Subject: Sprayed-concrete machine for our new tunnel drives

Hello,

We drive road and rail tunnels up to 13 m wide and 8 m high. At present a sprayer, a lifting platform and a rib crane take turns at the face. We want one twin-nozzle shotcrete machine that also sets steel ribs and carries two crew baskets. We would take four a year.

Each nozzle needs at least 20 m³/h, with 55 bar on the concrete for stiff mixes. From one set-up the nozzles must reach both walls and the crown. Two arms must each hold 1,000 kg of rib, in H sections 125 to 200 mm deep. The baskets carry 200 kg each. The crew must be able to stand 6 m above the ground and reach the ribs while the arms hold them.

Mixer trucks need a filling edge no higher than 1.1 m. On the move, the hoppers must clear the ground by 500 mm. Our headings let through 4.5 m of width, 5 m of height and 20 m of length, and the haul road takes 45 t. At the face there is a 400 V supply good for 225 kW. Between faces there is none, and the machine must still drive itself.

Everything will be wet, dusty and hit by rebound. The driver, the crew in the baskets and the men at the hoppers must each have a stop within reach. Nothing may drop if a hose bursts.

We are aiming at EUR 1.9 million per machine. The builder is a heavy steel fabricator with one portal mill for large bores and no foundry. At four a year, special tooling has to stay rare.

Regards,
Plant manager, tunnelling division

**Design reasoning**

## What the tunnel asks for

Spraying a 13 m tunnel from its middle, with 1.5 m between nozzle and wall, puts a nozzle 5 m out. The heaviest load is a 1,000 kg rib at full reach. The hardest layout problem is the rear, where hoppers must be low for trucks and high for driving.

Distances along the machine run forward from the back of the hoppers.

## Six booms on one carrier

| Question | Option | Result |
|---|---|---|
| Spray reach | One-piece boom and lance | 21.1 m long on the road; limit 20 m |
| | **Two telescopic stages in each** | 16.5 m |
| Hopper height | Fixed low | 86 mm ground clearance |
| | Fixed high | Filling edge at 1,524 mm |
| | **600 mm lift** | 924 mm down, 686 mm clearance up |
| Basket booms | Fixed at the rear | Basket front stops at 15.6 m; a rib can be at 16.5 m |
| | Fixed forward | Basket stays over the spray wrists |
| | **Sliding 2.4 m** | Reaches 18.0 m, parks at 11.6 m |

The rib arms stand inboard on the chassis. The spray booms stand outboard on 650 mm towers, and the basket booms run on rails above the deck.

The price aim shapes the booms. The spray booms and rib arms share one boom, so it is made four times per machine. All six booms share one wrist.

## Lifting and aiming

Oil works at 210 bar. A 140 mm lift cylinder pushes π/4 × 140² × 21 = 323 kN; the basket booms' 160 mm cylinder pushes 422 kN. Own weights below are estimates.

| Axis | Needs | Has |
|---|---|---|
| Rib arm lift, level | 1,000 kg × 6.72 m = 66 kN m, plus about 38 own weight | 323 kN × 0.489 m = 158 kN m |
| Basket lift, level | 200 kg × 10.04 m = 20 kN m, plus about 105 own weight | 422 kN × 0.567 m = 240 kN m |
| Wrist pitch | 1,000 kg × 0.965 m = 9.5 kN m, plus about 1.5 | 165 kN × 0.098 m = 16 kN m, at the worst angle |
| Slew, 5% side slope | 125 × 0.05 = 6 kN m | 124 kN × 0.252 m = 31 kN m |
| Spray head roll | about 0.9 kN m | 1.5 kN m |
| Clamp roll | 1,000 kg held 1 m off centre = 9.8 kN m | 10 kN m |

At 50° the rib arm's lift falls to 119 kN m, but the load's lever shrinks faster.

The structure follows. A basket boom puts about 140 kN m into its 300 × 300 × 12 column: 140 × 10⁶ / 1.22 × 10⁶ mm³ = 115 MPa. The rib arm's 180 × 200 × 10 inner section sees about 40 kN m at the mouth of the next one, or 100 MPa.

The wrist cylinder's lug hangs under that section's 10 mm wall, and ribs and crew hang on the lug. A 15 mm saddle plate takes its load out to the side walls. It is welded round its edge, so it bends alone where the lug pulls. With 15 mm to bend instead of 10, the stress falls to 10² / 15², under half. The plate spreads only forward and sideways, as the next section's mouth comes within 20 mm behind the lug.

Spray heads and clamps turn on enclosed worm drives, which keep rebound out and hold the load without oil. The cylinders of booms, mast and jacks carry holding valves, and so do the swing actuators.

## Two pumps that go up and down

Each pump has two 180.5 mm cylinders with 600 mm stroke, which is 15.35 litres a stroke. At 26 strokes a minute that gives 24 m³/h. The 100 mm drive cylinder gives 165 kN / 25,590 mm² = 64 bar.

A swing tube connects the filled cylinder to the outlet. It is a mitred pipe, because the builder has no foundry. A floating ring of wear steel seals it on a wear plate, and both can be changed.

Both pumps hang on one carriage that runs on rollers in two upright channels. With full hoppers it weighs about 70 kN; two cylinders pull 247 kN.

If the carriage jams, they pull 1.2 × 247 = 296 kN, as the relief valves open a fifth above 210 bar. Their rods hold a 20 mm shelf 125 mm in front of its crossbar. Alone it would see 296,000 × 125 / 58,700 mm³ = 630 MPa and bend. Four 20 mm ribs under it, 180 mm deep at the crossbar, see 37 × 10⁶ / 432,000 mm³ = 86 MPa. The crossbar sees about 300 MPa, and yields at 355.

## Materials and processes at four a year

| Pieces | Material | Process and its demands |
|---|---|---|
| Boom sections | Wear steel 450 HB | Sawn box, drilled; hard faces for sliding pads; preheated for welding |
| Pedestals, swivels, wrists | S355 | Flat plates and sawn box columns, welded; most pin seats then bored on the portal mill |
| Pins | 42CrMo4 | Turned, hardened, ground |
| Bushes, mouth pads | Phosphor bronze | Turned or cut; pads screwed in through the wall |
| Tail pads, nozzle tips | PA6 | Turned |
| Hopper trough | S355 | Folded at large radii |
| Hopper back | S355 | Pressed; the one costly form tool |
| Concrete cylinders | S355 tube | Bore ground and hard-chromed |
| Accelerator tank | Stainless 304 | Folded and welded |
| Floors, cabinet, canopy | S235 | Cut and folded |

Flat plate and sawn box need no tooling, so nearly all the structure is made that way.

## Bought units and power

Axles, wheels, cylinders, rotary drives, compressors, power packs and the diesel are bought. Two 52 kW power packs, two 55 kW compressors, two 2.2 kW dosing pumps and a 4 kW washer add up to 222 kW. The 24 V supply takes most of the rest. A 125 kW diesel drives the machine between faces.

The accelerator tank's front foot stands on 12 mm floor, 515 mm past a joist. The floor plate runs on to the next joist, so it sags about 1 mm under half of the full tank's 1.8 t. If it ended short of that joist, it would sag 12 mm.

Two 25 t axles carry it on the road; the front one's share may come close to its limit and has to be worked out before release, then weighed. At even shares each solid tyre carries 40 / 4 = 10 t, and the front ones may carry more; their maker must confirm the load. At the face it stands on four jacks of 258 kN each, and any two exceed its 392 kN weight.

## Hoses across moving stages

Lines that cross a telescope carry travel as slack. One flat oval coil with a 2 m straight feeds both 2 m stages of a basket boom, since each metre of straight releases two of hose. Valve blocks sit on the pedestals, so no oil supply line goes up a boom. Their electronics sit in sealed IP67 cases.

## Building and servicing it

The frame is welded and painted first. The pump carriage is lowered into the mast, and the pumps, built on the bench, are bolted to it from behind. Axles, jacks and supply units follow. Boom sections are nested from the inside out, then pinned to their pedestals. The canopy and railings are welded on after the booms. Hoses come last.

Mouth pads unscrew from outside. A drain cover opens each hopper for washing, and the hood swings clear of the grate.

## Check against the brief

| Target | Verdict |
|---|---|
| 13 × 8 m tunnel | Met for reach: nozzle head 8.0 m from the centreline; spray wrist 6.9 m high before the lance adds. The hoses are too short for the lance to run out; with it in, 8.0 − 2.2 = 5.8 m still tops the 5 m needed |
| 20 m³/h, 55 bar | 64 bar met. The pistons sweep 24 m³/h, so 20 needs cylinders 84% full; to be tested with stiff mixes |
| 1,000 kg per rib arm | Missed at the jaws. The drives of arm and wrist suffice if the rib is gripped within 1 m of its centre of gravity. The jaws are only 120 mm wide, and by my sum keep it from tipping only within about 0.3 m. At 120 × 1 / 0.3 = 400 mm wide they would only just hold it at 1 m, so they must be that wide and grip within 0.5 m; they and the wrist's plates are to be load-tested |
| H 125 to 200 | Opening met; grip on thin ribs to be tested, as the jaw's tip touches first |
| Baskets: 200 kg, 6 m, reach ribs | Met: floor at 6.9 m with the boom run in |
| Filling edge 1.1 m | Met at the hoppers: 924 mm, and 1,012 mm over the grab handle. Missed at the chute between them: 1,154 mm |
| Hoppers 500 mm clear | Met: 686 mm |
| 4.5 × 5 × 20 m | Met: about 4.0 m over the hoses, 4.45 m, 16.5 m |
| 45 t | 40 t estimated; to be weighed |
| 400 V, 225 kW; own drive | Met. The ratings add up to 224 kW; with motors about 94% efficient, full load would take 222 / 0.94 + 2 = 238 kW, 13 too many. A power meter in the starter panel lets the control slow the concrete pumps before the total passes 225 kW. Each power pack then keeps about 46 kW, and 20 m³/h at 55 bar take 31 |
| Stops within reach | Met: each hopper has its stop on its outer side, 0.3 m ahead of the filling edge; on the pump beam it would be 2.8 m ahead. The driver's sits on his console between the joysticks; on the canopy's post, about 1 m away, he would have to lean for it. The baskets have theirs |
| Nothing drops | Holding valves and worms fitted; hose bursts to be tested |
| Wet, dust, rebound | Missed at the cabinet: its door has open vent slots, which must give way to a sealed door and a heat exchanger, sized for the heat of the switchgear. The rest is to be tested |
| EUR 1.9 million | Not costed, which must be done before release; shared booms and wrist, plate construction and bought drives serve it |
| Four a year | Served by the lack of tooling; shop hours to be planned |

Weak spots I accept for now or must still settle:

- Stability with all booms out is to be tested. It must be worked out first. The control is to keep the booms run in until the pressure sensors of all four jacks read load.
- The rib arms can meet when slewed inward. A lowered basket boom can hit a front column or the deck gates. The control is to read the encoders of all axes and limit both, and the basket booms travel raised by 2°. The cables from encoders, pressure sensors and the pumps' proximity switches aren't in the model yet; they must be added, with glands for them.
- The concrete hose has no brackets along the side and hangs as low as 120 mm above the ground. It can snag and burst, so brackets must hold it up, with slack for the hopper lift. It also narrows from 140 to 105 and then 80 mm outside, and needs a reducer at each step.
- The concrete, air and accelerator hoses are coiled only at the spray boom's root. The coil's 450 mm straight releases 0.9 m, enough for the 0.84 m that the boom can still run out from the pose drawn. The lance's 2.2 m comes on top, and the boom's whole travel is 2.4 m, so the straight must grow to (2.4 + 2.2) / 2 = 2.3 m, and room for it has to be found. Where their slack goes when the boom runs in is to be tested.
- The end wall of each pump's flushing box bends at every stroke, by my sum to 280 MPa. Welded plate soon cracks at that, so it must be made thicker, to a fatigue sum. Its fatigue life is to be tested.
- If the carriage jams, the hanger on the mast's head tears off and the hoppers drop. The lift cylinders hang 202 mm behind the edge on which it tips, and its far pair of M16 bolts sits 73 mm ahead of that edge. By my sum that pair sees 296 × 202 / 73 = 819 kN, and breaks at 327. The lift must get a relief valve of its own at 100 bar, which leaves 247 × 100 / 210 = 118 kN for the 70 kN carriage. The hanger must get M20 bolts: the far pair then sees 118 × 202 / 73 = 327 kN, and holds 407.
- The chute between the hoppers is level and feeds neither by itself. It must be lowered and sloped toward them, or left out, as trucks can fill each hopper directly.
- The cable reel is specified for 100 m, but its drum holds two layers of five turns, about 30 m.
- The baskets' top rail stands at 1,105 mm, as EN 280 asks for 1.1 m; at 865 mm it would be 235 mm too low. The baskets have no gate, though. They must get a self-closing one, whose hinge and latch have to be worked out. They also lack controls of their own, and nothing lowers them if the 400 V supply fails. EN 280 asks for both, so each needs a control box, and the basket booms a battery-driven emergency pump.
- The swing tube's journal is unhardened; it and the agitator's bronze trunnion are wear parts.
- The boom's wall at the wrist cylinder's lug is to be load-tested, and so is the wrist's face plate between lever and cheeks.
- The cabinet door is bolted on, without a hinge.
- The pressed hopper back is dear at eight a year.

Still open, as the model that follows doesn't have them:

- Release waits for the wider jaws, the sealed cabinet with its heat exchanger, the hose brackets, the thicker end walls of the flushing boxes, the pump lift's own relief valve and its hanger's M20 bolts, a reel that holds its 100 m, the baskets' gates, controls and emergency pump, the sensor cables, the concrete line's reducers and a mended or omitted chute. It also waits for the sums on stability, axle loads and cost, for the tyre maker's confirmation, and for the control's limits to be tried.
- The longer hose coil can follow; until then the control keeps the lance run in.

design.py (build123d, millimetres) builds the pieces and their assembly, and ends with product, the parts list, where each made piece names the folder of its shop programs. Its other words: bodies: what moves as one, the first standing still; joins: how the copies of a body hold; joints: a tree, each at 0 in the pose drawn; stops: copies that meet at the end of a range; loops: pins that close a linkage; rolls: how it runs on the floor; cables: drawn only; order: each copy with the way it comes from, and how far; show: about six seconds of the product at work; along: threaded on before the wire is fixed; yearly: how many are made in a year; spec: the ratings, loads, sizes and flows of such a product; drives: what moves each axis; tools: tool points with their payload. Part 1 of 5:

FILE: design.py
"""Twin-nozzle tunnel shotcrete machine with two basket booms and two rib erectors. The hoppers are at y = 0, the face lies toward +y."""

import re
from functools import cache
from math import acos, atan2, copysign, cos, degrees, hypot, pi, radians, sin, tan
from typing import NamedTuple

from build123d import *


class Folded(NamedTuple):
    """Sheet with parallel bends: its middle line, where a third number is a rolled radius."""
    thickness: float
    length: float
    path: list

    def inside_radius(self, k):
        return self.path[k][2] if len(self.path[k]) > 2 else 1.5 * self.thickness


class Bent(NamedTuple):
    d: float
    wall: float
    radius: float
    path: list


class Ram(NamedTuple):
    """A hydraulic cylinder: closed is the length between its pins, or between the shoulders of its M24 studs."""
    name: str
    bore: float
    rod: float
    stroke: float
    closed: float
    pin: float = 0

    def push(self):
        return pi / 4 * self.bore ** 2 * OIL_BAR / 10

    def pull(self):
        return pi / 4 * (self.bore ** 2 - self.rod ** 2) * OIL_BAR / 10

    def radius(self):
        return round(0.6 * self.bore)


class Telescope(NamedTuple):
    """Three nested sections: the outer one's length, how far the inner one always stands out, and the kind of pads in each stage."""
    name: str
    sections: list
    length: float
    nose: float
    stroke: float
    bore: float
    rod: float
    pads: tuple

    def middle(self):
        return self.length + LIP - TAIL

    def inner(self):
        return self.middle() + self.nose - SETBACK

    def outside_ram(self):
        return Ram(f"{self.name} first stage", self.bore, self.rod, self.stroke, self.stroke + 260)

    def inside_ram(self):
        return Ram(f"{self.name} second stage", self.bore, self.rod, self.stroke, self.middle() + self.nose)

    def ram_offset(self):
        return self.sections[0]["w"] / 2 + self.outside_ram().radius() + 32


class Boom(NamedTuple):
    """offset: king pin to lift pin; heel: lift pin to the section; drop: lift pin down to the cylinder's foot; lug: lift pin to the cylinder's head."""
    name: str
    telescope: Telescope
    pin: float
    offset: float
    heel: float
    drop: float
    lug: float
    ram: Ram

    def gap(self):
        return self.telescope.sections[0]["w"] + 2 * (LUG + FLANGE + END_PLAY)

    def foot(self):
        return -self.drop - 175


class Worm(NamedTuple):
    """An enclosed worm slew drive: flange and output hole patterns, and their thread."""
    name: str
    d: float
    height: float
    flange: float
    feet: float
    output: tuple
    thread: float


class Coil(NamedTuple):
    """One oval turn of hose, whose rear bend rolls forward as a telescope runs out."""
    front: float
    aside: float
    level: float
    radius: float


def box(w, h, wall):
    return {"type": "box", "w": w, "h": h, "wall": wall, "r": 2 * wall}


def tube(d, wall):
    return {"type": "tube", "d": d, "wall": wall}


def flat(w, h):
    return {"type": "rect", "w": w, "h": h}


# ---------------------------------------------------------------- sizes

SIDES = (-1, 1)
HANDS = {-1: "left", 1: "right"}
STANDING = (Align.CENTER, Align.CENTER, Align.MIN)
OIL_BAR = 210

# Fits and plates
LEAD_IN = 1
EDGE_BREAK = 0.5  # on cut edges that hands and hoses meet
PIN_PLAY = 0.08
END_PLAY = 0.5
WELD_PLAY = 1.2  # between two lugs that are welded on
PRESS = 0.09
FLANGE = 5
BUSH_WALL = 5
CIRCLIPS = {30: (28.6, 1.6, 1.5), 50: (47, 2.15, 2), 60: (57, 2.15, 2)}  # DIN 471: groove diameter, groove width, ring thickness
FORKS = {30: (25, 15, 28, 35), 50: (30, 24, 45, 55), 60: (30, 30, 55, 70)}  # by pin: the lug's thickness, the fork's cheek and radius, the lug's radius
CLEAR = {3: 3.4, 4: 4.5, 6: 7, 8: 9, 10: 11, 12: 14, 16: 18, 20: 22, 24: 26}
PITCH = {3: 0.5, 4: 0.7, 8: 1.25, 12: 1.75, 16: 2, 20: 2.5, 24: 3}
JIG_HOLE = 6.6  # screws a plate to the welding jig or the mill's table
LUG, PLATE, WEB, BULKHEAD, SKIN = 30, 25, 20, 15, 10
FOOT, TAPPED = 12, 12  # a bought unit's foot, and the least plate for its M12 bolts
GASKET, SQUEEZED = 3, 2.4

# Telescopes
PAD_GAP, PAD_PLAY = 15, 0.3
PADS = {"Wide": (180, 90, (-48, 48)), "Boom": (120, 130, (0,)), "Slim": (60, 70, (0,)), "Side": (0, 55, (0,))}  # width of a mouth pad, diameter and places of the tail pads on a wall
PAD_LENGTH, PAD_SCREWS, PAD_SETBACK = 100, 50, 15
PUCK_AT, SPIGOT = 90, 25
LIP, TAIL, SETBACK, COLLAR = 130, 70, 20, 20
UPPER_TELESCOPE = Telescope("Upper", [box(350, 400, 10), box(300, 350, 10), box(250, 300, 10)], 3580, 780, 2000, 70, 45, ("Boom", "Boom"))
FRONT_TELESCOPE = Telescope("Front", [box(280, 300, 10), box(230, 250, 10), box(180, 200, 10)], 2030, 780, 1200, 63, 40, ("Wide", "Boom"))
LANCE = Telescope("Lance", [box(180, 180, 5), box(140, 140, 5), box(100, 100, 5)], 1660, 130, 1100, 40, 32, ("Slim", "Slim"))

# Boom roots
UPPER = Boom("Upper", UPPER_TELESCOPE, 90, 400, 300, 560, 2200, Ram("Upper lift", 160, 90, 680, 1900, 60))
FRONT = Boom("Front", FRONT_TELESCOPE, 60, 300, 250, 480, 1500, Ram("Front lift", 140, 70, 590, 1230, 60))
SLEW_RAM = Ram("Slew", 100, 50, 390, 660, 50)
SMALL_RAM = Ram("Short", 63, 32, 130, 330, 30)
COLUMN = box(300, 300, 12)
COLUMN_AT, COLUMN_TOP = -340, 190
TOP_WEB, SWIVEL_BACK, SWIVEL_FRONT = 105, -20, 110
RAM_AHEAD, RAM_BELOW = 100, 130
LIFT_LUG_SPAN, SADDLE_MARGIN = (-220, 400), 70
SLEW_LEVER, SLEW_LEVEL = 330, -220
RAM_MIDDLE = SLEW_RAM.closed + SLEW_RAM.stroke / 2
FOOT_BOLTS = [(COLUMN_AT + x, y) for x in (-205, 205) for y in (-180, -60, 60, 180) if x < 0 or abs(y) > 100]
VALVE_BOLTS, VALVE_TOP, DRIVER_BOLTS, FITTINGS_AT = (200, 120), 150, (200, 0), -20
LIFT_RANGE, PITCH_RANGE = (-20, 50), (-60, 60)

# Wrist, the same on all six booms
EAR_REACH, EAR_RISE, EAR_GAP = 140, 40, 171
PITCH_LUG, PITCH_EYE = 110, (0, -220)
PITCH_LUG_SPAN = (-70, 220)
KNUCKLE_FACE = 100
SWING_AT = (240, 0, 40)
ACTUATOR_HALF, ACTUATOR_FOOT, ACTUATOR_FEET, ACTUATOR_CIRCLE = 145, 22, (224, 140), 100
YOKE_FACE = 120

# Spray head
HEAD_WORM = Worm("Head", 170, 80, 190, 156, (60, 112), 12)
HEAD_ARM, HEAD_ARM_LENGTH, HEAD_ARM_TAIL = box(80, 80, 8), 620, 60
JET_OFFSET, ORBIT_LENGTH, ORBIT_LEAN, ORBIT_FEET, NOZZLE_CIRCLE = 115, 100, 4, 140, 120
ORBIT_MOTOR = 122
NOZZLE_PIPE, NOZZLE_LENGTH, INLET_LENGTH = tube(80, 8), 360, 180  # DN 65 concrete hose
HOSE_BORE = 64
TIP_SLEEVE, TIP_SLEEVE_LENGTH = tube(14, 2.5), 12

# Rib clamp for H sections of 125 to 200
CLAMP_WORM = Worm("Clamp", 290, 100, 330, 270, (100, 190), 20)
JAW_PIVOT, JAW_TAIL, JAW_RAM_FOOT, JAW_GAP, RIB = (260, 180), 160, (100, -200), 80, 200
JAW_PIN, TOOTH_PITCH, TOOTH_DEPTH = 50, 25, 6

# Basket
BASKET_LENGTH, BASKET_WIDTH, BASKET_INBOARD, BASKET_FLOOR = 1200, 1050, 270, -620
BASKET_POST, BASKET_POST_HEIGHT, BASKET_RAILS = box(40, 40, 3), 1110, (400, 745, 1090)
BASKET_MAST, BASKET_BEAM, BASKET_JOIST = box(150, 100, 8), box(100, 80, 6), box(50, 50, 4)
HANDRAIL = tube(30, 3)
POLE = {"type": "round", "d": 20}

POSES = {"left upper": (3, 33, 0, 0, -33, -9), "right upper": (0, 32, 0, 0, -32, -9),
         "left spray": (20, 39, 1180, 380, -16, -21), "right spray": (-20, 39, 1180, 380, -16, 21),
         "left erector": (0, 25, 0, 0, 10, 0), "right erector": (0, 20, 0, 0, 10, 0)}
HEAD_ROLL, NOZZLE_TILT = 124, 0

# Chassis
RAIL, RAIL_X, RAIL_Z = box(200, 400, 12), 500, 980
REAR_BEAM, REAR_BEAM_Y, REAR_BEAM_HALF = box(300, 400, 12), 3400, 1150
HOUSING, HOUSINGS_Y, HOUSING_SPAN = box(250, 400, 20), 9180, (-1060, 1200)  # two of them, one behind the other
CHASSIS_TOP = RAIL_Z + RAIL["h"] / 2
JOIST, JOISTS_Y = box(150, 120, 8), (3650, 4330, 5600, 6450, 7300, 8500)
HALF_WIDTH = 1500
FLOOR_SEAMS, FLOOR_HOSE_WAYS = (2990, 4330, 5600, 7300, 8575), [(-720, 4150, 140), (720, 4150, 140), (0, 5430, 140)]
FLOOR = CHASSIS_TOP + JOIST["h"] + TAPPED
POST, POST_X, POSTS_Y = box(150, 150, 8), 750, (3650, 5600, 7300, 8500)
DECK, DECK_BEAM, DECK_SEAMS = 2700, box(150, 150, 16), (3575, 4825, 6075, 7325, 8575)
DECK_UNDER = DECK - TAPPED - DECK_BEAM["h"]
FASCIA, FASCIA_SPAN = box(50, 150, 5), (3500, 8950)
TOWER_GAP, TOWER_HEIGHT = 300, 650
SPRAY_X, ERECTOR_X = 1250, 480
KING_Y = HOUSINGS_Y - COLUMN_AT

# Running gear
TYRE_D, TYRE_WIDTH, RIM_D, RIM_DISC = 1250, 360, 610, 14
AXLES_Y, HUB_FACE, KING_X = (4950, 7950), 1340, 1020
AXLE_BOLTS, WHEEL_CIRCLE, WHEEL_BOLTS, STEER_ARM, TRACK_ROD = (130, 320), 335, 8, 280, 40
JACK = Ram("Jack", 125, 90, 550, 840)
JACK_TOP, JACK_OUT, JACK_BOLTS = 1140, 120, (240, 240)
OUTRIGGER, OUTRIGGER_LENGTH, OUTRIGGER_END = box(180, 330, 15), 2300, 1330
OUTRIGGER_RAM = Ram("Outrigger", 50, 36, 500, 760)
OUTRIGGER_RAM_DROP = 280

# Tracks of the upper booms
TRACK, TRACK_CAP, TRACK_X, TRACK_SPAN = box(340, 200, 12), flat(520, 30), 1200, (3450, 7500)
UPPER_Y = 4550
SLEDGE_SPAN, SLEDGE_WIDTH, SLEDGE_PADS = (-1080, 200), 660, (-950, -100)
SLEDGE_BOLTS = [x + k * 60 for x in SLEDGE_PADS for k in (-1, 0, 1)] + [140]
KEEPER_PADS = [x + k * 40 for x in SLEDGE_PADS for k in SIDES]
KEEPER, KEEPER_PAD_Y, SLEDGE_SIDE, SLEDGE_GUIDES = flat(150, 30), 222, flat(55, 60), (-820, 50)
TRACK_RAM = Ram("Track", 80, 50, 2400, 2600)
TRACK_RAM_AT = (-1060, 420, -110)
DRUM_BOLTS, DRUM_AT = (300, 230), -900
SLEDGE_RIB_Y = (COLUMN["w"] + WEB) / 2

# Mast and pump carriage
HOPPER_X = 870
MAST, MAST_X, MAST_Y, MAST_SPAN = {"type": "channel", "w": 200, "h": 150, "wall": 20}, 650, 3150, (550, 3480)
MAST_HEAD, HANGER_BOLTS, HANGER_RIB = DECK_BEAM, (340, 60), 230
ACCUMULATORS_X, ACCUMULATOR_BOLTS = (-100, 100, 300), 220
MAST_RAM, MAST_RAM_X, MAST_RAM_Y = Ram("Mast", 100, 50, 600, 1430), 95, 3080
UPRIGHT, UPRIGHT_X, CARRIAGE_Y = box(200, 100, 10), 540, 2855
CROSSBAR, CROSSBARS_Z = box(200, 130, 8), (1365, 2125)
ROLLERS_Z, ROLLER_LENGTH = (1000, 1940), 129
PUMP_BEAM, PUMP_ARM, PUMP_ARM_X, PUMP_ARM_Z = box(200, 200, 10), box(100, 160, 8), HOPPER_X - UPRIGHT_X, 780
KNEE_HALF, KNEE_REACH, KNEE_RISE = 115, 500, 500  # the plates across the pump beam
PUMP_BOLTS, PUMP_VALVES_X = (160, 140), 720
CHUTE_STAY, CHUTE_Z, CHUTE_POST_Y, TREAD_Y = box(100, 100, 5), 1150, 1200, 2250
CHUTE = Folded(4, 800, [(-215, 230), (-215, 2, 200), (215, 2, 200), (215, 230)])
LAMP_AT = (845, 3200, 3225)

# Hoppers and pumps
HOPPER_HALF, HOPPER_WALL, HOPPER_RIM = 675, 6, 900
HOPPER_BACK, HOPPER_SEAM, HOPPER_FRONT = 30, 270, 930
HOPPER_KNEE, HOPPER_KEEL, KNEE_RADIUS, KEEL_RADIUS, BOWL_RADIUS = 430, 20, 300, 480, 200
HOPPER_TOP, TROUGH_HALF = HOPPER_RIM + TAPPED, HOPPER_HALF - HOPPER_WALL / 2
TROUGH_SLOPE = atan2(HOPPER_KNEE - HOPPER_KEEL, TROUGH_HALF)
TROUGH = Folded(HOPPER_WALL, HOPPER_FRONT - HOPPER_SEAM, [(-TROUGH_HALF, HOPPER_RIM), (-TROUGH_HALF, HOPPER_KNEE, KNEE_RADIUS), (0, HOPPER_KEEL, KEEL_RADIUS),
                                                          (TROUGH_HALF, HOPPER_KNEE, KNEE_RADIUS), (TROUGH_HALF, HOPPER_RIM)])
OUTLET_Z, PORT_RADIUS, SWING_ANGLE = 440, 200, 35
PORT_X, PORT_Z = PORT_RADIUS * sin(radians(SWING_ANGLE)), OUTLET_Z - PORT_RADIUS * cos(radians(SWING_ANGLE))
PUMP_BORE, LINER, LINER_LENGTH = 180, tube(210, 15), 770  # 15.3 litres a stroke, 24 m3/h at 26 strokes a minute
LINER_BORE = PUMP_BORE + 0.5  # ground out from the stock tube
PUMP_RAM = Ram("Pump", 100, 50, 600, 355)  # 65 bar on the concrete; closed: flange to piston
PORT_BOLTS = [(-256, 290), (-190, 430), (-95, 470), (95, 470), (190, 430), (256, 290), (0, 138)]
WATER_BOX = Folded(10, 195, [(-315, 430), (-240, 430), (-240, 150), (240, 150), (240, 430), (315, 430)])
LID_SCREWS, WATER_BOX_PLATE = 590, 50
OUTLET_CIRCLE, OUTLET_FLANGE, OUTLET_SEAT, JOURNAL = 228, 258, 200, 170
OUTLET_OPENING = OUTLET_FLANGE + 4
O_RING, O_RING_GROOVE = 5.3, (80.6, 78, 85)  # radius, from, to: 17 % squeeze
TIE_X, TIE_WIDTH, TIE_RISE = (95, 300), 34, 55
DRAIN, DRAIN_X, DRAIN_BOLTS = 110, 345, 130
HOPPER_STOP = (335, 815)  # y and z of the stop button on a hopper's outer side
VIBRATOR_BOLTS, PUMP_RAM_BOLTS = (170, 0, 0, 700), 130
SWING_PIPE, SWING_SPAN = tube(180, 15), (180, 820)
SWING_SLANT = degrees(atan2(PORT_RADIUS, SWING_SPAN[1] - SWING_SPAN[0]))
SWING_LENGTH = hypot(PORT_RADIUS, SWING_SPAN[1] - SWING_SPAN[0])
SHAFT, SHAFT_LENGTH, SHAFT_COLLAR, SHAFT_SQUARE = 80, 258, 159.5, 58
SHAFT_SEAL, CRANK = (100, 12), 110
AGITATOR, AGITATOR_LENGTH, AGITATOR_AT, AGITATOR_BOLTS = box(50, 50, 5), 1250, (520, 675), 76
PADDLE_REACH, AGITATOR_SEAL = 140, (50, 62, 7)
HOOD = Folded(3, 1130, [(120, 930), (120, 1010), (680, 1370), (960, 1370)])
HOOD_HINGE, HOOD_CHEEK, HOOD_OPEN = (1000, 1290), 3, 120
HANDLE = Bent(20, 0, 40, [(-190, 0, 0), (-190, 0, 90), (190, 0, 90), (190, 0, 0)])
DELIVERY, DELIVERY_LENGTH, ELBOW_RADIUS, DELIVERY_DIP = tube(140, 8), 520, 130, 14  # DN 125
ELBOW_OUT, ELBOW_SIDE, ELBOW_FLANGE = 190, 200, 21.5

# On the deck and under it: x, y and the bolt pattern of each unit
UNITS = {"Diesel engine": [(0, 4500, 760, 1100)], "Compressor": [(1170, 5350, 560, 1850), (1170, 7475, 560, 1850)],
         "Power pack": [(-1160, 5130, 560, 1140), (-1160, 6450, 560, 1140)], "Dosing pump": [(-300, 7900, 300, 560), (300, 7900, 300, 560)],
         "Reel stand": [(-1240, 3700, 300, 700)], "Tank": [(0, 6450, 900, 1180)], "Pump panel": [(1130, 3900, 300, 300)], "Cabinet": [(-1380, 7975, 120, 900)],
         "Valve block": [(s * 560, 3950, *VALVE_BOLTS) for s in SIDES], "Earth lug": [(-1100, 7480, 0, 0)]}
DECK_UNITS = {"Oil cooler": [(-300, 4500, 440, 400), (300, 4500, 440, 400)], "Washer unit": [(0, 5500, 500, 800)], "Seat": [(0, 7550, 560, 300)], "Console": [(0, 8200, 760, 240)]}
CONSOLE_STOP = (0, -70, 700)  # the driver's stop button, on top of his console
REEL_D, REEL_AXIS, REEL_WIDTH = 1160, 620, 340
GUARD, GUARD_HEIGHT, GUARD_X, GUARD_Y = box(60, 60, 4), 870, (-1470, -940), (3030, 4400)
GUIDE_Y, GUIDE_Z = 1350, 1630
GUIDE_BAR, GUIDE_BARS = tube(70, 5), [(-20, -20), (-20, 130)]
TANK = Folded(6, 1100, [(-550, 850), (-550, 0), (550, 0), (550, 850)])  # 1000 litres
CABINET = Folded(6, 1200, [(-140, 665), (-140, 725), (140, 725), (140, -725), (-140, -725), (-140, -665)])
CABINET_AT = (-1385, 8175)
# On the cabinet's back: y, z, width, height, and the width between the screws
SWITCHGEAR = {"Main breaker": (-500, 405, 200, 290, 0), "Controller": (50, 350, 420, 160, 0), "Power supply": (500, 350, 160, 160, 0), "Starter panel": (0, -290, 1100, 400, 1000),
              "Earth bar": (-650, 330, 30, 200, 0)}
BREAKER_DEPTH, ISOLATOR_Z, ISOLATOR_KNOB = 240, 330, 64  # its handle stands out through the door
ENTRY = (-340, 30, 640, 100, 560)
GLANDS = (16, 60, 32, 32, 32, 32, 14, 14, 18, *[12] * 12, 18)
CANOPY_Z, CANOPY_Y, CANOPY_HALF = 4140, (6930, 8450), 730
CANOPY = Folded(4, 2 * CANOPY_HALF, [(CANOPY_Y[0], -70), (CANOPY_Y[0], 0), (CANOPY_Y[1], 0), (CANOPY_Y[1], -70)])
HOOP = Bent(40, 3, 120, [(-700, 0, 0), (-700, 0, 820), (-530, 0, 1030), (530, 0, 1030), (700, 0, 820), (700, 0, 0)])
GATE = Bent(35, 3, 70, [(-110, 0, 0), (-110, 0, 800), (110, 0, 800), (110, 0, 0)])
HOOP_Y, GATE_AT = 4100, (935, 8550)
STEP_Y, STEP_WIDTH, RECEIVER_AT, RECEIVER_FOOT = 5720, 420, (-1290, 6780), 14

# Slack coils in the lines over the telescopes: where the front turn lies along the outer section, how far aside and up, and its radius
UPPER_COIL, FRONT_COIL, LANCE_COIL = Coil(3150, 312, -70, 190), Coil(1750, 225, -245, 160), Coil(1400, 215, 0, 75)
UPPER_LANE, FRONT_LANE = 36, 26  # from hose to hose
ROOT_COIL, ROOT_COIL_LENGTH = Coil(1500, 350, -690, 540), 450  # concrete, air and accelerator, from the spray boom's swivel

# Valve driver in its sealed case
BOARD, BOARD_THICKNESS, BOARD_HOLES, BOARD_Z = (130, 90), 1.6, (120, 80), 14
CASE, CASE_SCREWS = (170, 130, 55), (154, 114)

S355, S235, STAINLESS = "structural steel S355", "mild steel S235", "stainless steel 304"
ALLOY, BRONZE, NYLON = "alloy steel 42CrMo4", "phosphor bronze", "PA6"
WEAR = "wear steel 450 HB"
WHITE, GREY, DARK, DRAB = "#dcdccb paint", "#8f918a paint", "#3d3e3a paint", "#6e6c5c paint"
YELLOW, ORANGE, RED = "#c9b51e paint", "#d8922a paint", "#c0392b paint"


# ---------------------------------------------------------------- shapes that many pieces share

def outline(corners):
    """A face inside corners, anticlockwise: (x, y) is sharp, (x, y, r) goes round that point at radius r."""
    rings = [(Vector(c[0], c[1]), c[2] if len(c) > 2 else 0) for c in corners]
    sides = []
    for (a, ra), (b, rb) in zip(rings, rings[1:] + rings[:1]):
        out = (b - a).normalized().rotate(Axis.Z, -degrees(acos((ra - rb) / (b - a).length)))
        sides.append((a + out * ra, b + out * rb))
    with BuildSketch(mode=Mode.PRIVATE) as sketch:
        with BuildLine():
            for (start, end), (following, _) in zip(sides, sides[1:] + sides[:1]):
                Line(start, end)
                if (following - end).length > 0.001:
                    TangentArc(end, following, tangent=end - start)
        make_face()
    return sketch.sketch


def rect(x0, x1, y0, y1, r=0):
    return [(x0 + r, y0 + r, r), (x1 - r, y0 + r, r), (x1 - r, y1 - r, r), (x0 + r, y1 - r, r)]


def centred(width, height, r=0):
    return rect(-width / 2, width / 2, -height / 2, height / 2, r)


def grid(dx, dy, x=0, y=0):
    """The corners of a bolt pattern."""
    return sorted({(x + i * dx / 2, y + j * dy / 2) for i in (-1, 1) for j in (-1, 1)})


def circle(diameter, count, start=45, x=0, y=0):
    return [(x + diameter / 2 * cos(radians(start + 360 * k / count)), y + diameter / 2 * sin(radians(start + 360 * k / count))) for k in range(count)]


def sized(points, d):
    return [(x, y, d) for x, y in points]


def plate(thickness, corners, holes=(), seats=(), windows=()):
    """A flat piece about z = 0. holes and seats are (x, y, d); seats are bored and have a lead-in on top."""
    rim, openings = outline(corners), [outline(w) for w in windows]
    with BuildPart() as part:
        with BuildSketch(Plane.XY.offset(-thickness / 2)):
            add(rim)
            for opening in openings:
                add(opening, mode=Mode.SUBTRACT)
            for x, y, d in holes:
                with Locations((x, y)):
                    Circle(d / 2, mode=Mode.SUBTRACT)
        extrude(amount=thickness)
        for x, y, d in seats:
            with Locations((x, y, thickness / 2)):
                CounterSinkHole(d / 2, d / 2 + LEAD_IN, counter_sink_angle=90)
    return part.part


def disc(thickness, diameter, holes):
    with BuildPart() as part:
        with BuildSketch(Plane.XY.offset(-thickness / 2)):
            Circle(diameter / 2)
            for x, y, d in holes:
                with Locations((x, y)):
                    Circle(d / 2, mode=Mode.SUBTRACT)
        extrude(amount=thickness)
    return part.part


def beam(profile, length, holes=()):
    """A sawn length from x = 0 along +x. holes: (point, way in, d, depth)."""
    with BuildPart() as part:
        with BuildSketch(Plane.YZ):
            wall = profile.get("wall", 0)
            if profile["type"] == "box":
                RectangleRounded(profile["w"], profile["h"], profile["r"])
                RectangleRounded(profile["w"] - 2 * wall, profile["h"] - 2 * wall, profile["r"] - wall, mode=Mode.SUBTRACT)
            elif profile["type"] == "rect":
                Rectangle(profile["w"], profile["h"])
            elif profile["type"] == "channel":
                Rectangle(profile["w"], profile["h"], align=(Align.CENTER, Align.MIN))
                with Locations((0, wall)):
                    Rectangle(profile["w"] - 2 * wall, profile["h"], align=(Align.CENTER, Align.MIN), mode=Mode.SUBTRACT)
            else:
                Circle(profile["d"] / 2)
                if wall:
                    Circle(profile["d"] / 2 - wall, mode=Mode.SUBTRACT)
        extrude(amount=length)
        for point, way, d, depth in holes:
            with Locations(Plane(point, z_dir=way)):
                Cylinder(d / 2, depth, align=STANDING, mode=Mode.SUBTRACT)
    return part.part


def turned(profile, holes=()):
    """Round about z through profile (radius, z). holes: (x, y, d), right through."""
    with BuildPart() as part:
        with BuildSketch(Plane.XZ):
            Polygon(*profile, align=None)
        revolve(axis=Axis.Z)
        for x, y, d in holes:
            with Locations((x, y)):
                Hole(d / 2)
    return part.part


def rounded_path(points, radii):
    """Straight legs between points, with an arc of the next radius at each corner."""
    points = [Vector(p) for p in points]
    with BuildLine(mode=Mode.PRIVATE) as line:
        here = points[0]
        for before, corner, after, radius in zip(points, points[1:], points[2:], radii):
            into, out = (corner - before).normalized(), (after - corner).normalized()
            back = radius * tan(radians(into.get_angle(out)) / 2)
            Line(here, corner - into * back)
            here = corner + out * back
            TangentArc(corner - into * back, here, tangent=into)
        Line(here, points[-1])
    return line.wire()


def folded(shape, holes=(), slots=()):
    """Sheet along shape's middle line in XY, its bends along z. holes: (point, normal, d); slots: (point, normal, length along z, width)."""
    points, half = [Vector(*p[:2]) for p in shape.path], shape.thickness / 2
    lefts = [(b - a).normalized().rotate(Axis.Z, 90) for a, b in zip(points, points[1:])]
    mitres = [lefts[0], *((a + b) / (1 + a.dot(b)) for a, b in zip(lefts, lefts[1:])), lefts[-1]]
    hands = [copysign(1, a.cross(b).Z) for a, b in zip(lefts, lefts[1:])]
    skins = [rounded_path([p + m * (side * half) for p, m in zip(points, mitres)], [shape.inside_radius(k + 1) + half - side * hand * half for k, hand in enumerate(hands)]) for side in SIDES]
    with BuildPart() as part:
        with BuildSketch(Plane.XY.offset(-shape.length / 2)):
            with BuildLine():
                add(skins)
                for k in (0, -1):
                    Line(points[k] - mitres[k] * half, points[k] + mitres[k] * half)
            make_face()
        extrude(amount=shape.length, dir=(0, 0, 1))
        for point, normal, d in holes:
            with Locations(Plane(point, z_dir=normal)):
                Cylinder(d / 2, 4 * shape.thickness, mode=Mode.SUBTRACT)
        for point, normal, length, width in slots:
            with BuildSketch(Plane(point, x_dir=(0, 0, 1), z_dir=normal)):
                RectangleRounded(length, width, min(0.4 * width, 0.4 * length, 20))
            extrude(amount=2 * shape.thickness, both=True, mode=Mode.SUBTRACT)
    return part.part


def end_faces(part, axis):
    faces = part.faces().filter_by(axis).sort_by(axis)
    return [faces[0], faces[-1]]


def openings_of(faces):
    """The rims of all openings that are larger than a bolt's hole."""
    return [rim for face in faces for rim in face.inner_wires() if round(rim.length / pi) > CLEAR[24]]


def broken(blank, axis=Axis.Z, openings=True):
    """A plate with its cut edges chamfered on both faces; along x, a sawn length with both ends chamfered."""
    with BuildPart() as part:
        add(blank)
        ends = end_faces(part, axis)
        rims = [end.outer_wire() for end in ends] + openings_of(ends) * openings
        chamfer([edge for rim in rims for edge in rim.edges()], EDGE_BREAK)
    return part.part


def broken_fold(shape, holes=(), slots=()):
    """Folded sheet with its ends, lips and slots chamfered."""
    blank, tips = folded(shape, holes, slots), [Vector(shape.path[k]) for k in (0, -1)]
    with BuildPart() as part:
        add(blank)
        rims = [end.outer_wire() for end in end_faces(part, Axis.Z)] + openings_of(part.faces())
        lips = [edge for edge in part.edges().filter_by(Axis.Z) for tip in tips if (edge.center() - tip).length < shape.thickness]
        chamfer(lips + [edge for rim in rims for edge in rim.edges()], EDGE_BREAK)
    return part.part


def bent(shape):
    """Tube or rod swept along shape's path."""
    path = rounded_path(shape.path, [shape.radius] * len(shape.path))
    with BuildPart() as part:
        with BuildSketch(Plane(shape.path[0], z_dir=Vector(shape.path[1]) - Vector(shape.path[0]))):
            Circle(shape.d / 2)
            if shape.wall:
                Circle(shape.d / 2 - shape.wall, mode=Mode.SUBTRACT)
        sweep(path=path)
    return part.part


def pin(d, grip):
    """Head below z = 0, f7 shank, DIN 471 groove beyond the grip."""
    r, head, (groove, width, _) = (d - PIN_PLAY) / 2, d / 2 + 4, CIRCLIPS[d]
    neck, end = grip + END_PLAY, grip + END_PLAY + width + 8
    return turned([(0, -10), (head - 1, -10), (head, -9), (head, 0), (r, 0), (r, neck), (groove / 2, neck), (groove / 2, neck + width), (r, neck + width), (r, end - 3), (r - 1.5, end), (0, end)])


def capped_pin(d, grip):
    """Head below z = 0, f7 shank, M16 in the end for its cap."""
    r, head, end = (d - PIN_PLAY) / 2, d / 2 + 4, grip + END_PLAY
    blank = turned([(0, -10), (head - 1, -10), (head, -9), (head, 0), (r, 0), (r, end - 3), (r - 1.5, end), (0, end)])
    with BuildPart() as part:
        add(blank)
        with Locations((0, 0, end)):
            Hole(8, 36)
    return part.part


def bush(d, seat, length):
    """Flange below z = 0, shank a press fit in an H7 seat, which closes the bore in to d."""
    # Grease grooves and nipples are left out
    r, flange, bore = (seat + PRESS) / 2, seat / 2 + 12, (d + PRESS) / 2
    return turned([(bore + 1, -FLANGE), (flange, -FLANGE), (flange, 0), (r, 0), (r, length - 2), (r - 0.6, length), (bore + 1, length), (bore, length - 1), (bore, 1 - FLANGE)])


PIECES = {}


def listed(function, entry):
    name = re.sub(r" m(?=\d)", " M", function.__name__[5:].replace("_", " ").capitalize())
    PIECES[name] = entry
    return cache(function)


def made(material=S355, finish=WHITE):
    """Lists a piece that the shop makes, under its function's name."""
    return lambda function: listed(function, {"folder": function.__name__[5:], "material": material, "finish": finish})


def bought(what, kg=None, finish=WHITE, **words):
    """Lists a piece that is bought, under its function's name."""
    return lambda function: listed(function, {"bought": what, **({"grams": round(kg * 1000), "finish": finish, "material": "steel"} if kg else {}), **words})


# ---------------------------------------------------------------- telescopes

def walls(profile):
    """The four walls of a section: the way out, and how far the skin is from the axis."""
    return [(Vector(0, s, 0), profile["w"] / 2) for s in SIDES] + [(Vector(0, 0, s), profile["h"] / 2) for s in SIDES]


def wall_holes(profile, places, d, offsets=(0,)):
    return [(Vector(x, 0, 0) + out * skin + out.rotate(Axis.X, 90) * offset, -out, d, profile["wall"]) for x in places for out, skin in walls(profile) for offset in offsets]


def spigot_holes(profile, kind):
    return wall_holes(profile, [PUCK_AT], SPIGOT, PADS[kind][2])


def pad_screws(mouth, way=1):
    return [mouth - way * (PAD_LENGTH / 2 + PAD_SETBACK) + s * PAD_SCREWS / 2 for s in SIDES]


def section_tube(t, k):
    """Section k, with holes for the spigots of its tail pads and the screws of its mouth pads."""
    length, profile = (t.length, t.middle(), t.inner())[k], t.sections[k]
    return beam(profile, length, spigot_holes(profile, t.pads[k - 1]) * (k > 0) + wall_holes(profile, pad_screws(length) * (k < 2), CLEAR[8]))


def ring_thickness(t):
    return 2 * t.sections[0]["wall"]


def collar(t, k):
    """Stiffens the mouth of section k; its ear steadies the first stage's barrel, or takes its rod."""
    w, h, r = t.sections[k]["w"] / 2, t.sections[k]["h"] / 2, t.sections[k]["r"]
    hole = CLEAR[24] if k else 2 * t.outside_ram().radius() + 2
    corners = [(x, y, r + COLLAR) for x, y, _ in rect(-w, w, -h, h, r)]
    return plate(ring_thickness(t), [*corners[:2], (t.ram_offset(), 0, hole / 2 + COLLAR), *corners[2:]], [(t.ram_offset(), 0, hole)], windows=[centred(2 * w + 0.1, 2 * h + 0.1, r)])


def tail_plate(t):
    return plate(ring_thickness(t), centred(t.sections[1]["w"], t.sections[1]["h"], t.sections[1]["r"]), [(0, 0, CLEAR[24]), (0, t.sections[1]["h"] / 2 - 28, 22)])


def stud_lug(reach, thickness=WEB):
    return plate(thickness, [(0, -78), (reach, 0, 42), (0, 78)], [(reach, 0, CLEAR[24])])


def stage_lug(t):
    return stud_lug(t.ram_offset() - t.sections[0]["w"] / 2, ring_thickness(t))


def mouth_pad(kind):
    top = (PAD_GAP - PAD_PLAY) / 2
    return beam(flat(PADS[kind][0], 2 * top), PAD_LENGTH, [((x, 0, top), (0, 0, -1), 8, 2 * top) for x in pad_screws(PAD_LENGTH + PAD_SETBACK)])


def tail_pad(kind, spigot):
    r, top, neck = PADS[kind][1] / 2 - 1, PAD_GAP - PAD_PLAY, (SPIGOT + PRESS) / 2
    return turned([(0, -top), (r - 3, -top), (r, 3 - top), (r, 0), (neck, 0), (neck, spigot - 1), (neck - 0.5, spigot), (0, spigot)])


@made(WEAR)
def make_upper_outer_section():
    return broken(section_tube(UPPER_TELESCOPE, 0), Axis.X)


@made(WEAR, DARK)
def make_upper_middle_section():
    return broken(section_tube(UPPER_TELESCOPE, 1), Axis.X)


@made(WEAR, DARK)
def make_upper_inner_section():
    return section_tube(UPPER_TELESCOPE, 2)


@made(WEAR)
def make_upper_outer_collar():
    return broken(collar(UPPER_TELESCOPE, 0), openings=False)


@made(WEAR)
def make_upper_middle_collar():
    return broken(collar(UPPER_TELESCOPE, 1), openings=False)


@made(WEAR, DARK)
def make_upper_tail_plate():
    return tail_plate(UPPER_TELESCOPE)


@made(WEAR)
def make_upper_stage_lug():
    return stage_lug(UPPER_TELESCOPE)


@made(WEAR)
def make_front_outer_section():
    return broken(section_tube(FRONT_TELESCOPE, 0), Axis.X)


@made(WEAR, DARK)
def make_front_middle_section():
    return broken(section_tube(FRONT_TELESCOPE, 1), Axis.X)


@made(WEAR, DARK)
def make_front_inner_section():
    return section_tube(FRONT_TELESCOPE, 2)


@made(WEAR)
def make_front_outer_collar():
    return broken(collar(FRONT_TELESCOPE, 0), openings=False)


@made(WEAR)
def make_front_middle_collar():
    return broken(collar(FRONT_TELESCOPE, 1), openings=False)


@made(WEAR, DARK)
def make_front_tail_plate():
    return tail_plate(FRONT_TELESCOPE)


@made(WEAR)
def make_front_stage_lug():
    return stage_lug(FRONT_TELESCOPE)


@made(WEAR)
def make_lance_outer_section():
    return broken(section_tube(LANCE, 0), Axis.X)


@made(WEAR, DARK)
def make_lance_middle_section():
    return broken(section_tube(LANCE, 1), Axis.X)


@made(WEAR, DARK)
def make_lance_inner_section():
    return section_tube(LANCE, 2)


@made(WEAR)
def make_lance_outer_collar():
    return broken(collar(LANCE, 0), openings=False)


@made(WEAR)
def make_lance_middle_collar():
    return collar(LANCE, 1)


@made(WEAR, DARK)
def make_lance_tail_plate():
    return tail_plate(LANCE)


@made(WEAR)
def make_lance_stage_lug():
    return stage_lug(LANCE)


@made(BRONZE, "bronze")
def make_wide_mouth_pad():
    return mouth_pad("Wide")


@made(BRONZE, "bronze")
def make_boom_mouth_pad():
    return mouth_pad("Boom")


@made(BRONZE, "bronze")
def make_slim_mouth_pad():
    return mouth_pad("Slim")


@made(NYLON, "black plastic")
def make_wide_tail_pad():
    return tail_pad("Wide", 9)


@made(NYLON, "black plastic")
def make_boom_tail_pad():
    return tail_pad("Boom", 9)


@made(NYLON, "black plastic")
def make_slim_tail_pad():
    return tail_pad("Slim", 5)


# ---------------------------------------------------------------- pedestals, swivels and heels

def eye(b):
    """Radius of the metal round a main pin."""
    return b.pin + 25


def bottom_web(b):
    return -b.drop - 65


def column(b):
    level, half = FITTINGS_AT - b.foot(), COLUMN["w"] / 2
    holes = [((level + z, s * half, x), (0, -s, 0), 12, COLUMN["wall"]) for s, pattern in ((1, VALVE_BOLTS), (-1, DRIVER_BOLTS)) for x, z in grid(*pattern)]
    return beam(COLUMN, COLUMN_TOP - b.foot(), holes)


def king_lug(b):
    root = COLUMN_AT + COLUMN["h"] / 2
    return plate(LUG, [(root, -125), (0, 0, eye(b)), (root, 125)], sized(grid(0, 120, -120), JIG_HOLE), [(0, 0, b.pin)])


def swivel_web(b):
    half = b.gap() / 2
    corners = [(SWIVEL_BACK, -half), (SWIVEL_FRONT, -half), (SWIVEL_FRONT, half), (SWIVEL_BACK, half), (0, 0, eye(b))]
    return plate(LUG, corners, sized(grid(0, 240, 30), JIG_HOLE), [(0, 0, b.pin + 2 * BUSH_WALL)])


def swivel_cheek(b):
    low, high = bottom_web(b) - LUG / 2, TOP_WEB + LUG / 2
    corners = [(SWIVEL_BACK, low), (SWIVEL_FRONT + 40, low), (b.offset, 0, eye(b) + 10), (SWIVEL_FRONT + 40, high), (SWIVEL_BACK, high)]
    return plate(PLATE, corners, sized(grid(0, 200, 180, -80), JIG_HOLE), [(b.offset, 0, b.pin)])


def swivel_wall(b):
    return plate(WEB, rect(-b.gap() / 2, b.gap() / 2, bottom_web(b) + LUG / 2, TOP_WEB - LUG / 2))


def lift_foot(b):
    """A rib up the swivel's wall, from web to web."""
    top = TOP_WEB + LUG / 2
    corners = [(SWIVEL_FRONT, -b.drop - 70), (b.offset + RAM_AHEAD, -b.drop, FORKS[60][3]), (SWIVEL_FRONT + 130, 230 - b.drop), (SWIVEL_FRONT + 30, top), (SWIVEL_FRONT, top)]
    return plate(LUG, corners, sized(grid(0, 120, 200, 40 - b.drop), JIG_HOLE), [(b.offset + RAM_AHEAD, -b.drop, 60)])


def heel(b):
    half = b.telescope.sections[0]["h"] / 2 - 35
    corners = [(0, 0, eye(b) + 10), (b.heel, -half), (b.heel + 220, -half), (b.heel + 380, 0, 50), (b.heel + 220, half), (b.heel, half)]
    return plate(LUG, corners, sized(grid(0, 120, 170), JIG_HOLE), [(0, 0, b.pin + 2 * BUSH_WALL)])


def cap(profile, thickness=SKIN):
    """Closes a section; the hole vents it and lets hoses in."""
    return plate(thickness, centred(profile["w"], profile["h"], profile["r"]), [(0, 0, 70)])


def main_pin(d, grip):
    return pin(d, grip) if d in CIRCLIPS else capped_pin(d, grip)


def tip_plate(b):
    inner = b.telescope.sections[2]
    return plate(PLATE, centred(max(inner["w"] + 24, 250), inner["h"] + 24, 15), [(0, 0, CLEAR[24])])


@made()
def make_upper_column():
    return column(UPPER)


@made()
def make_upper_king_lug():
    return broken(king_lug(UPPER), openings=False)


@made()
def make_upper_swivel_web():
    return broken(swivel_web(UPPER), openings=False)


@made()
def make_upper_swivel_cheek():
    return broken(swivel_cheek(UPPER), openings=False)


@made()
def make_upper_swivel_wall():
    return broken(swivel_wall(UPPER))


@made()
def make_upper_lift_foot():
    return broken(lift_foot(UPPER), openings=False)


@made()
def make_upper_slew_lever():
    root = UPPER.gap() / 2 + PLATE
    return plate(LUG, [(10, root), (170, root), (0, SLEW_LEVER, FORKS[50][3])], seats=[(0, SLEW_LEVER, 50)])


@made()
def make_upper_heel():
    return broken(heel(UPPER), openings=False)


@made()
def make_upper_heel_cap():
    return broken(cap(UPPER.telescope.sections[0]))


@made()
def make_upper_tip_plate():
    return broken(tip_plate(UPPER))


@made(BRONZE, "bronze")
def make_upper_bush():
    return bush(UPPER.pin, UPPER.pin + 2 * BUSH_WALL, LUG - 1)


@made(ALLOY, "steel")
def make_upper_king_pin():
    return main_pin(UPPER.pin, TOP_WEB - bottom_web(UPPER) + 3 * LUG + 2 * FLANGE + WELD_PLAY)


@made(ALLOY, "steel")
def make_upper_lift_pin():
    return main_pin(UPPER.pin, UPPER.gap() + 2 * PLATE)


@made()
def make_front_column():
    return column(FRONT)


@made()
def make_front_king_lug():
    return king_lug(FRONT)


@made()
def make_front_swivel_web():
    return broken(swivel_web(FRONT), openings=False)


@made()
def make_front_swivel_cheek():
    return broken(swivel_cheek(FRONT), openings=False)


@made()
def make_front_swivel_wall():
    return broken(swivel_wall(FRONT))


@made()
def make_front_lift_foot():
    return broken(lift_foot(FRONT), openings=False)


@made()
def make_front_slew_lever():
    root = FRONT.gap() / 2 + PLATE
    return plate(LUG, [(10, root), (170, root), (0, SLEW_LEVER, FORKS[50][3])], seats=[(0, SLEW_LEVER, 50)])


@made()
def make_front_heel():
    return broken(heel(FRONT), openings=False)


@made()
def make_front_heel_cap():
    return cap(FRONT.telescope.sections[0])


@made()
def make_front_tip_plate():
    return tip_plate(FRONT)


@made(BRONZE, "bronze")
def make_front_bush():
    return bush(FRONT.pin, FRONT.pin + 2 * BUSH_WALL, LUG - 1)


@made(ALLOY, "steel")
def make_front_king_pin():
    return main_pin(FRONT.pin, TOP_WEB - bottom_web(FRONT) + 3 * LUG + 2 * FLANGE + WELD_PLAY)


@made(ALLOY, "steel")
def make_front_lift_pin():
    return main_pin(FRONT.pin, FRONT.gap() + 2 * PLATE)


@made(finish="zinc steel")
def make_pin_cap():
    return disc(SKIN, UPPER.pin + 20, [(0, 0, CLEAR[16])])


@made()
def make_column_cap():
    return cap(COLUMN)


@made()
def make_king_gusset():
    return plate(PLATE, rect(0, 100, 0, 60))


@made()
def make_pedestal_foot():
    return broken(plate(LUG, rect(COLUMN_AT - 250, COLUMN_AT + 250, -230, 230, 20), sized(FOOT_BOLTS, CLEAR[24])))


@made()
def make_pedestal_pad():
    return broken(plate(LUG, rect(COLUMN_AT - 250, COLUMN_AT + 250, -230, 230, 20), [*sized(FOOT_BOLTS, 24), (COLUMN_AT, 0, 70)]))


@made()
def make_slew_anchor():
    back, side, r = COLUMN_AT - COLUMN["h"] / 2, COLUMN["w"] / 2, FORKS[50][3]
    corners = [(-RAM_MIDDLE, SLEW_LEVER, r), (-RAM_MIDDLE - r, 150), (-760, 90), (back, 90), (back, side), (-240, side), (-300, 215), (r - RAM_MIDDLE, 235)]
    return broken(plate(LUG, corners, sized(grid(200, 0, -680, 150), JIG_HOLE), [(-RAM_MIDDLE, SLEW_LEVER, 50)]), openings=False)


@made()
def make_lift_lug():
    r, (back, front) = FORKS[60][3], LIFT_LUG_SPAN
    corners = [(0, -RAM_BELOW, r), (front, -WEB - 15), (front, -WEB), (back, -WEB), (back, -WEB - 8), (-r, -50)]
    return broken(plate(LUG, corners, sized(grid(90, 0, 45, -55), JIG_HOLE), [(0, -RAM_BELOW, 60)]), openings=False)


def lift_saddle(b):
    """Spreads the lug's load over the belly, out to the side walls."""
    section, (back, front) = b.telescope.sections[0], LIFT_LUG_SPAN
    half = section["w"] / 2 - section["r"]
    return plate(WEB, rect(back - SADDLE_MARGIN, front + SADDLE_MARGIN, -half, half, 40))


@made()
def make_upper_lift_saddle():
    return broken(lift_saddle(UPPER))


@made()
def make_front_lift_saddle():
    return broken(lift_saddle(FRONT))


def fork_width(d):
    return FORKS[d][0] + 2 * (END_PLAY + FORKS[d][1])


@made(ALLOY, "steel")
def make_fork_pin_30():
    return pin(30, fork_width(30))


@made(ALLOY, "steel")
def make_fork_pin_50():
    return pin(50, fork_width(50))


@made(ALLOY, "steel")
def make_fork_pin_60():
    return pin(60, fork_width(60))


# ---------------------------------------------------------------- wrist

@made()
def make_wrist_ear():
    return plate(PLATE, [(-EAR_REACH, -EAR_RISE), (0, 0, 65), (-EAR_REACH, 150)], sized(grid(0, 70, -100, 35), JIG_HOLE), [(0, 0, FRONT.pin)])


@made()
def make_pitch_lug():
    r, (back, front) = FORKS[50][3], PITCH_LUG_SPAN
    return plate(LUG, [(0, -PITCH_LUG, r), (r, -38), (front, -BULKHEAD - 7), (front, -BULKHEAD), (back, -BULKHEAD)], seats=[(0, -PITCH_LUG, 50)])


def wrist_saddle(b):
    """Spreads the pitch lug's load out to the side walls; the next section's mouth comes close behind it."""
    section, (back, front) = b.telescope.sections[2], PITCH_LUG_SPAN
    half = section["w"] / 2 - section["r"]
    return plate(BULKHEAD, rect(back, front + SADDLE_MARGIN, -half, half, 15))


@made()
def make_upper_wrist_saddle():
    return broken(wrist_saddle(UPPER))


@made()
def make_front_wrist_saddle():
    return broken(wrist_saddle(FRONT))


@made()
def make_knuckle_cheek():
    return plate(LUG, [(0, 0, 70), (KNUCKLE_FACE, -140), (KNUCKLE_FACE, 130)], sized(grid(0, 130, 70), JIG_HOLE), [(0, 0, FRONT.pin + 2 * BUSH_WALL)])


@made()
def make_knuckle_face():
    return broken(plate(PLATE, [(-50, -245), (50, -245), (140, -80, 5), (140, 145, 5), (-140, 145, 5), (-140, -80, 5)], sized(grid(*ACTUATOR_FEET, 0, SWING_AT[2]), 20)))


@made()
def make_knuckle_lever():
    return plate(LUG, [(*PITCH_EYE, FORKS[50][3]), (KNUCKLE_FACE, -245), (KNUCKLE_FACE, -80)], seats=[(*PITCH_EYE, 50)])


@made(ALLOY, "steel")
def make_wrist_pin():
    return pin(FRONT.pin, EAR_GAP + 2 * PLATE)


@made()
def make_yoke_arm():
    return plate(WEB, [(0, 0, 85), (YOKE_FACE, -100), (YOKE_FACE, 100)], sized(circle(ACTUATOR_CIRCLE, 4), CLEAR[20]))


@made()
def make_yoke_face():
    return broken(plate(BULKHEAD, centred(220, 2 * (ACTUATOR_HALF + WEB + 15), 15), [(0, 0, 50)]))


# ---------------------------------------------------------------- spray head

@made()
def make_lance_tip_plate():
    return plate(BULKHEAD, centred(HEAD_WORM.flange, HEAD_WORM.flange, 15), [(0, 0, CLEAR[24]), *sized(grid(HEAD_WORM.feet, HEAD_WORM.feet), 12)])


@made()
def make_head_disc():
    return plate(BULKHEAD, centred(150, 190, 20), sized(grid(*HEAD_WORM.output), CLEAR[12]))


@made()
def make_head_arm():
    return broken(beam(HEAD_ARM, HEAD_ARM_LENGTH), Axis.X)


@made()
def make_nozzle_bracket():
    return plate(BULKHEAD, [(-90, -JET_OFFSET), (90, -JET_OFFSET), (70, 70, 20), (-70, 70, 20)], [(0, 0, HOSE_BORE), *sized(grid(ORBIT_FEET, ORBIT_FEET), 12)])


@made()
def make_nozzle_inlet():
    """Air and accelerator enter the concrete through the four holes."""
    skin = NOZZLE_PIPE["d"] / 2
    return beam(NOZZLE_PIPE, INLET_LENGTH, [(Vector(22, 0, 0) + out * skin, -out, 14, 12) for out, _ in walls(HEAD_ARM)])


@made()
def make_injection_ring():
    """A chamber round the inlet, with M20 ports for air and accelerator."""
    seat = NOZZLE_PIPE["d"] / 2 + 0.2
    with BuildPart() as part:
        add(turned([(50, 60), (64, 60), (64, 2), (62, 0), (seat, 0), (seat, 15), (50, 15)]))
        with Locations(Location((0, 0, 38), (0, 90, 0))):
            Cylinder(10, 140, mode=Mode.SUBTRACT)
    return part.part


@made()
def make_nozzle_flange():
    return disc(BULKHEAD, 156, [(0, 0, HOSE_BORE), *sized(circle(NOZZLE_CIRCLE, 4), CLEAR[12])])


@made()
def make_nozzle_pipe():
    return beam(NOZZLE_PIPE, NOZZLE_LENGTH, [((NOZZLE_LENGTH - 20, 0, s * NOZZLE_PIPE["d"] / 2), (0, 0, -s), 8, 10) for s in SIDES])


@made(NYLON, "#8f918a plastic")
def make_nozzle_tip():
    """Narrows the jet to 46; two sleeves, screwed to the pipe, hold it."""
    seat = NOZZLE_PIPE["d"] / 2 + 0.2
    with BuildPart() as part:
        add(turned([(seat + 1, 0), (51.5, 0), (51.5, 45), (32, 140), (23, 140), (23, 130), (HOSE_BORE / 2, 40), (seat, 40), (seat, 1)]))
        with Locations(Location((0, 0, 20), (0, 90, 0))):
            Cylinder(TIP_SLEEVE["d"] / 2 + 0.25, 120, mode=Mode.SUBTRACT)
    return part.part


@made(STAINLESS, "stainless steel")
def make_tip_sleeve():
    return beam(TIP_SLEEVE, TIP_SLEEVE_LENGTH)


# ---------------------------------------------------------------- rib clamp

@made()
def make_clamp_yoke_face():
    return broken(plate(PLATE, centred(CLAMP_WORM.flange, 2 * (ACTUATOR_HALF + WEB + 15), 15), sized(grid(CLAMP_WORM.feet, CLAMP_WORM.feet), 20)))


@made(WEAR)
def make_clamp_palm():
    return broken(plate(WEB, [(-40, -270), (40, -270), (0, 0, 145)], sized(grid(*CLAMP_WORM.output[::-1]), CLEAR[20])))


def teeth(start, end, face, way):
    """A serrated edge, its notches cut toward way."""
    return [(start + k * TOOTH_PITCH / 2, face + k % 2 * way * TOOTH_DEPTH) for k in range(2 * (end - start) // TOOTH_PITCH + 1)]


@made(WEAR)
def make_fixed_jaw():
    corners = [(WEB, -130), (180, -130), (300, -220), (560, -170), *teeth(350, 600, -RIB / 2, -1)[::-1], (*JAW_PIVOT, 60), (170, 110), (WEB, 110)]
    return broken(plate(WEB, corners, sized(grid(0, 140, 240), JIG_HOLE), [(*JAW_PIVOT, JAW_PIN)]), openings=False)


@made(WEAR)
def make_moving_jaw():
    face = RIB / 2 - JAW_PIVOT[1]
    corners = [(-JAW_TAIL, 0, FORKS[30][3]), (-80, -22), (0, -62), (130, -50), *teeth(170, 320, face, 1), (320, -40), (170, 50), (0, 0, 70)]
    return broken(plate(PLATE, corners, sized(grid(100, 0, 140), JIG_HOLE), [(0, 0, JAW_PIN), (-JAW_TAIL, 0, 30)]), openings=False)


@made(BRONZE, "bronze")
def make_jaw_spacer():
    bore, length = JAW_PIN / 2 + 0.25, (JAW_GAP - PLATE - WELD_PLAY) / 2
    return turned([(bore, 0), (34, 0), (34, length), (bore, length)])


@made(ALLOY, "steel")
def make_jaw_pin():
    return pin(JAW_PIN, JAW_GAP + 2 * WEB)

@made()
def make_short_lug():
    """Takes the foot of a jaw or swing tube cylinder, 80 from its root."""
    return plate(PLATE, [(0, 0, FORKS[30][3]), (-80, 35), (-80, -65)], seats=[(0, 0, 30)])


# ---------------------------------------------------------------- basket

BASKET_BEAM_Z = BASKET_FLOOR - 3 - BASKET_JOIST["h"] - BASKET_BEAM["h"] / 2
BASKET_MAST_FOOT, BASKET_MAST_TOP = BASKET_BEAM_Z - 50, 200


@made()
def make_basket_mast():
    return broken(beam(BASKET_MAST, BASKET_MAST_TOP - BASKET_MAST_FOOT), Axis.X)


@made(finish=ORANGE)
def make_basket_beam():
    return broken(beam(BASKET_BEAM, BASKET_LENGTH), Axis.X)


@made(S235, ORANGE)
def make_basket_joist():
    return broken(beam(BASKET_JOIST, BASKET_WIDTH), Axis.X)


@made(S235, ORANGE)
def make_basket_floor():
    return broken(plate(3, centred(BASKET_LENGTH, BASKET_WIDTH, 5), sized(grid(700, 800), 30)))
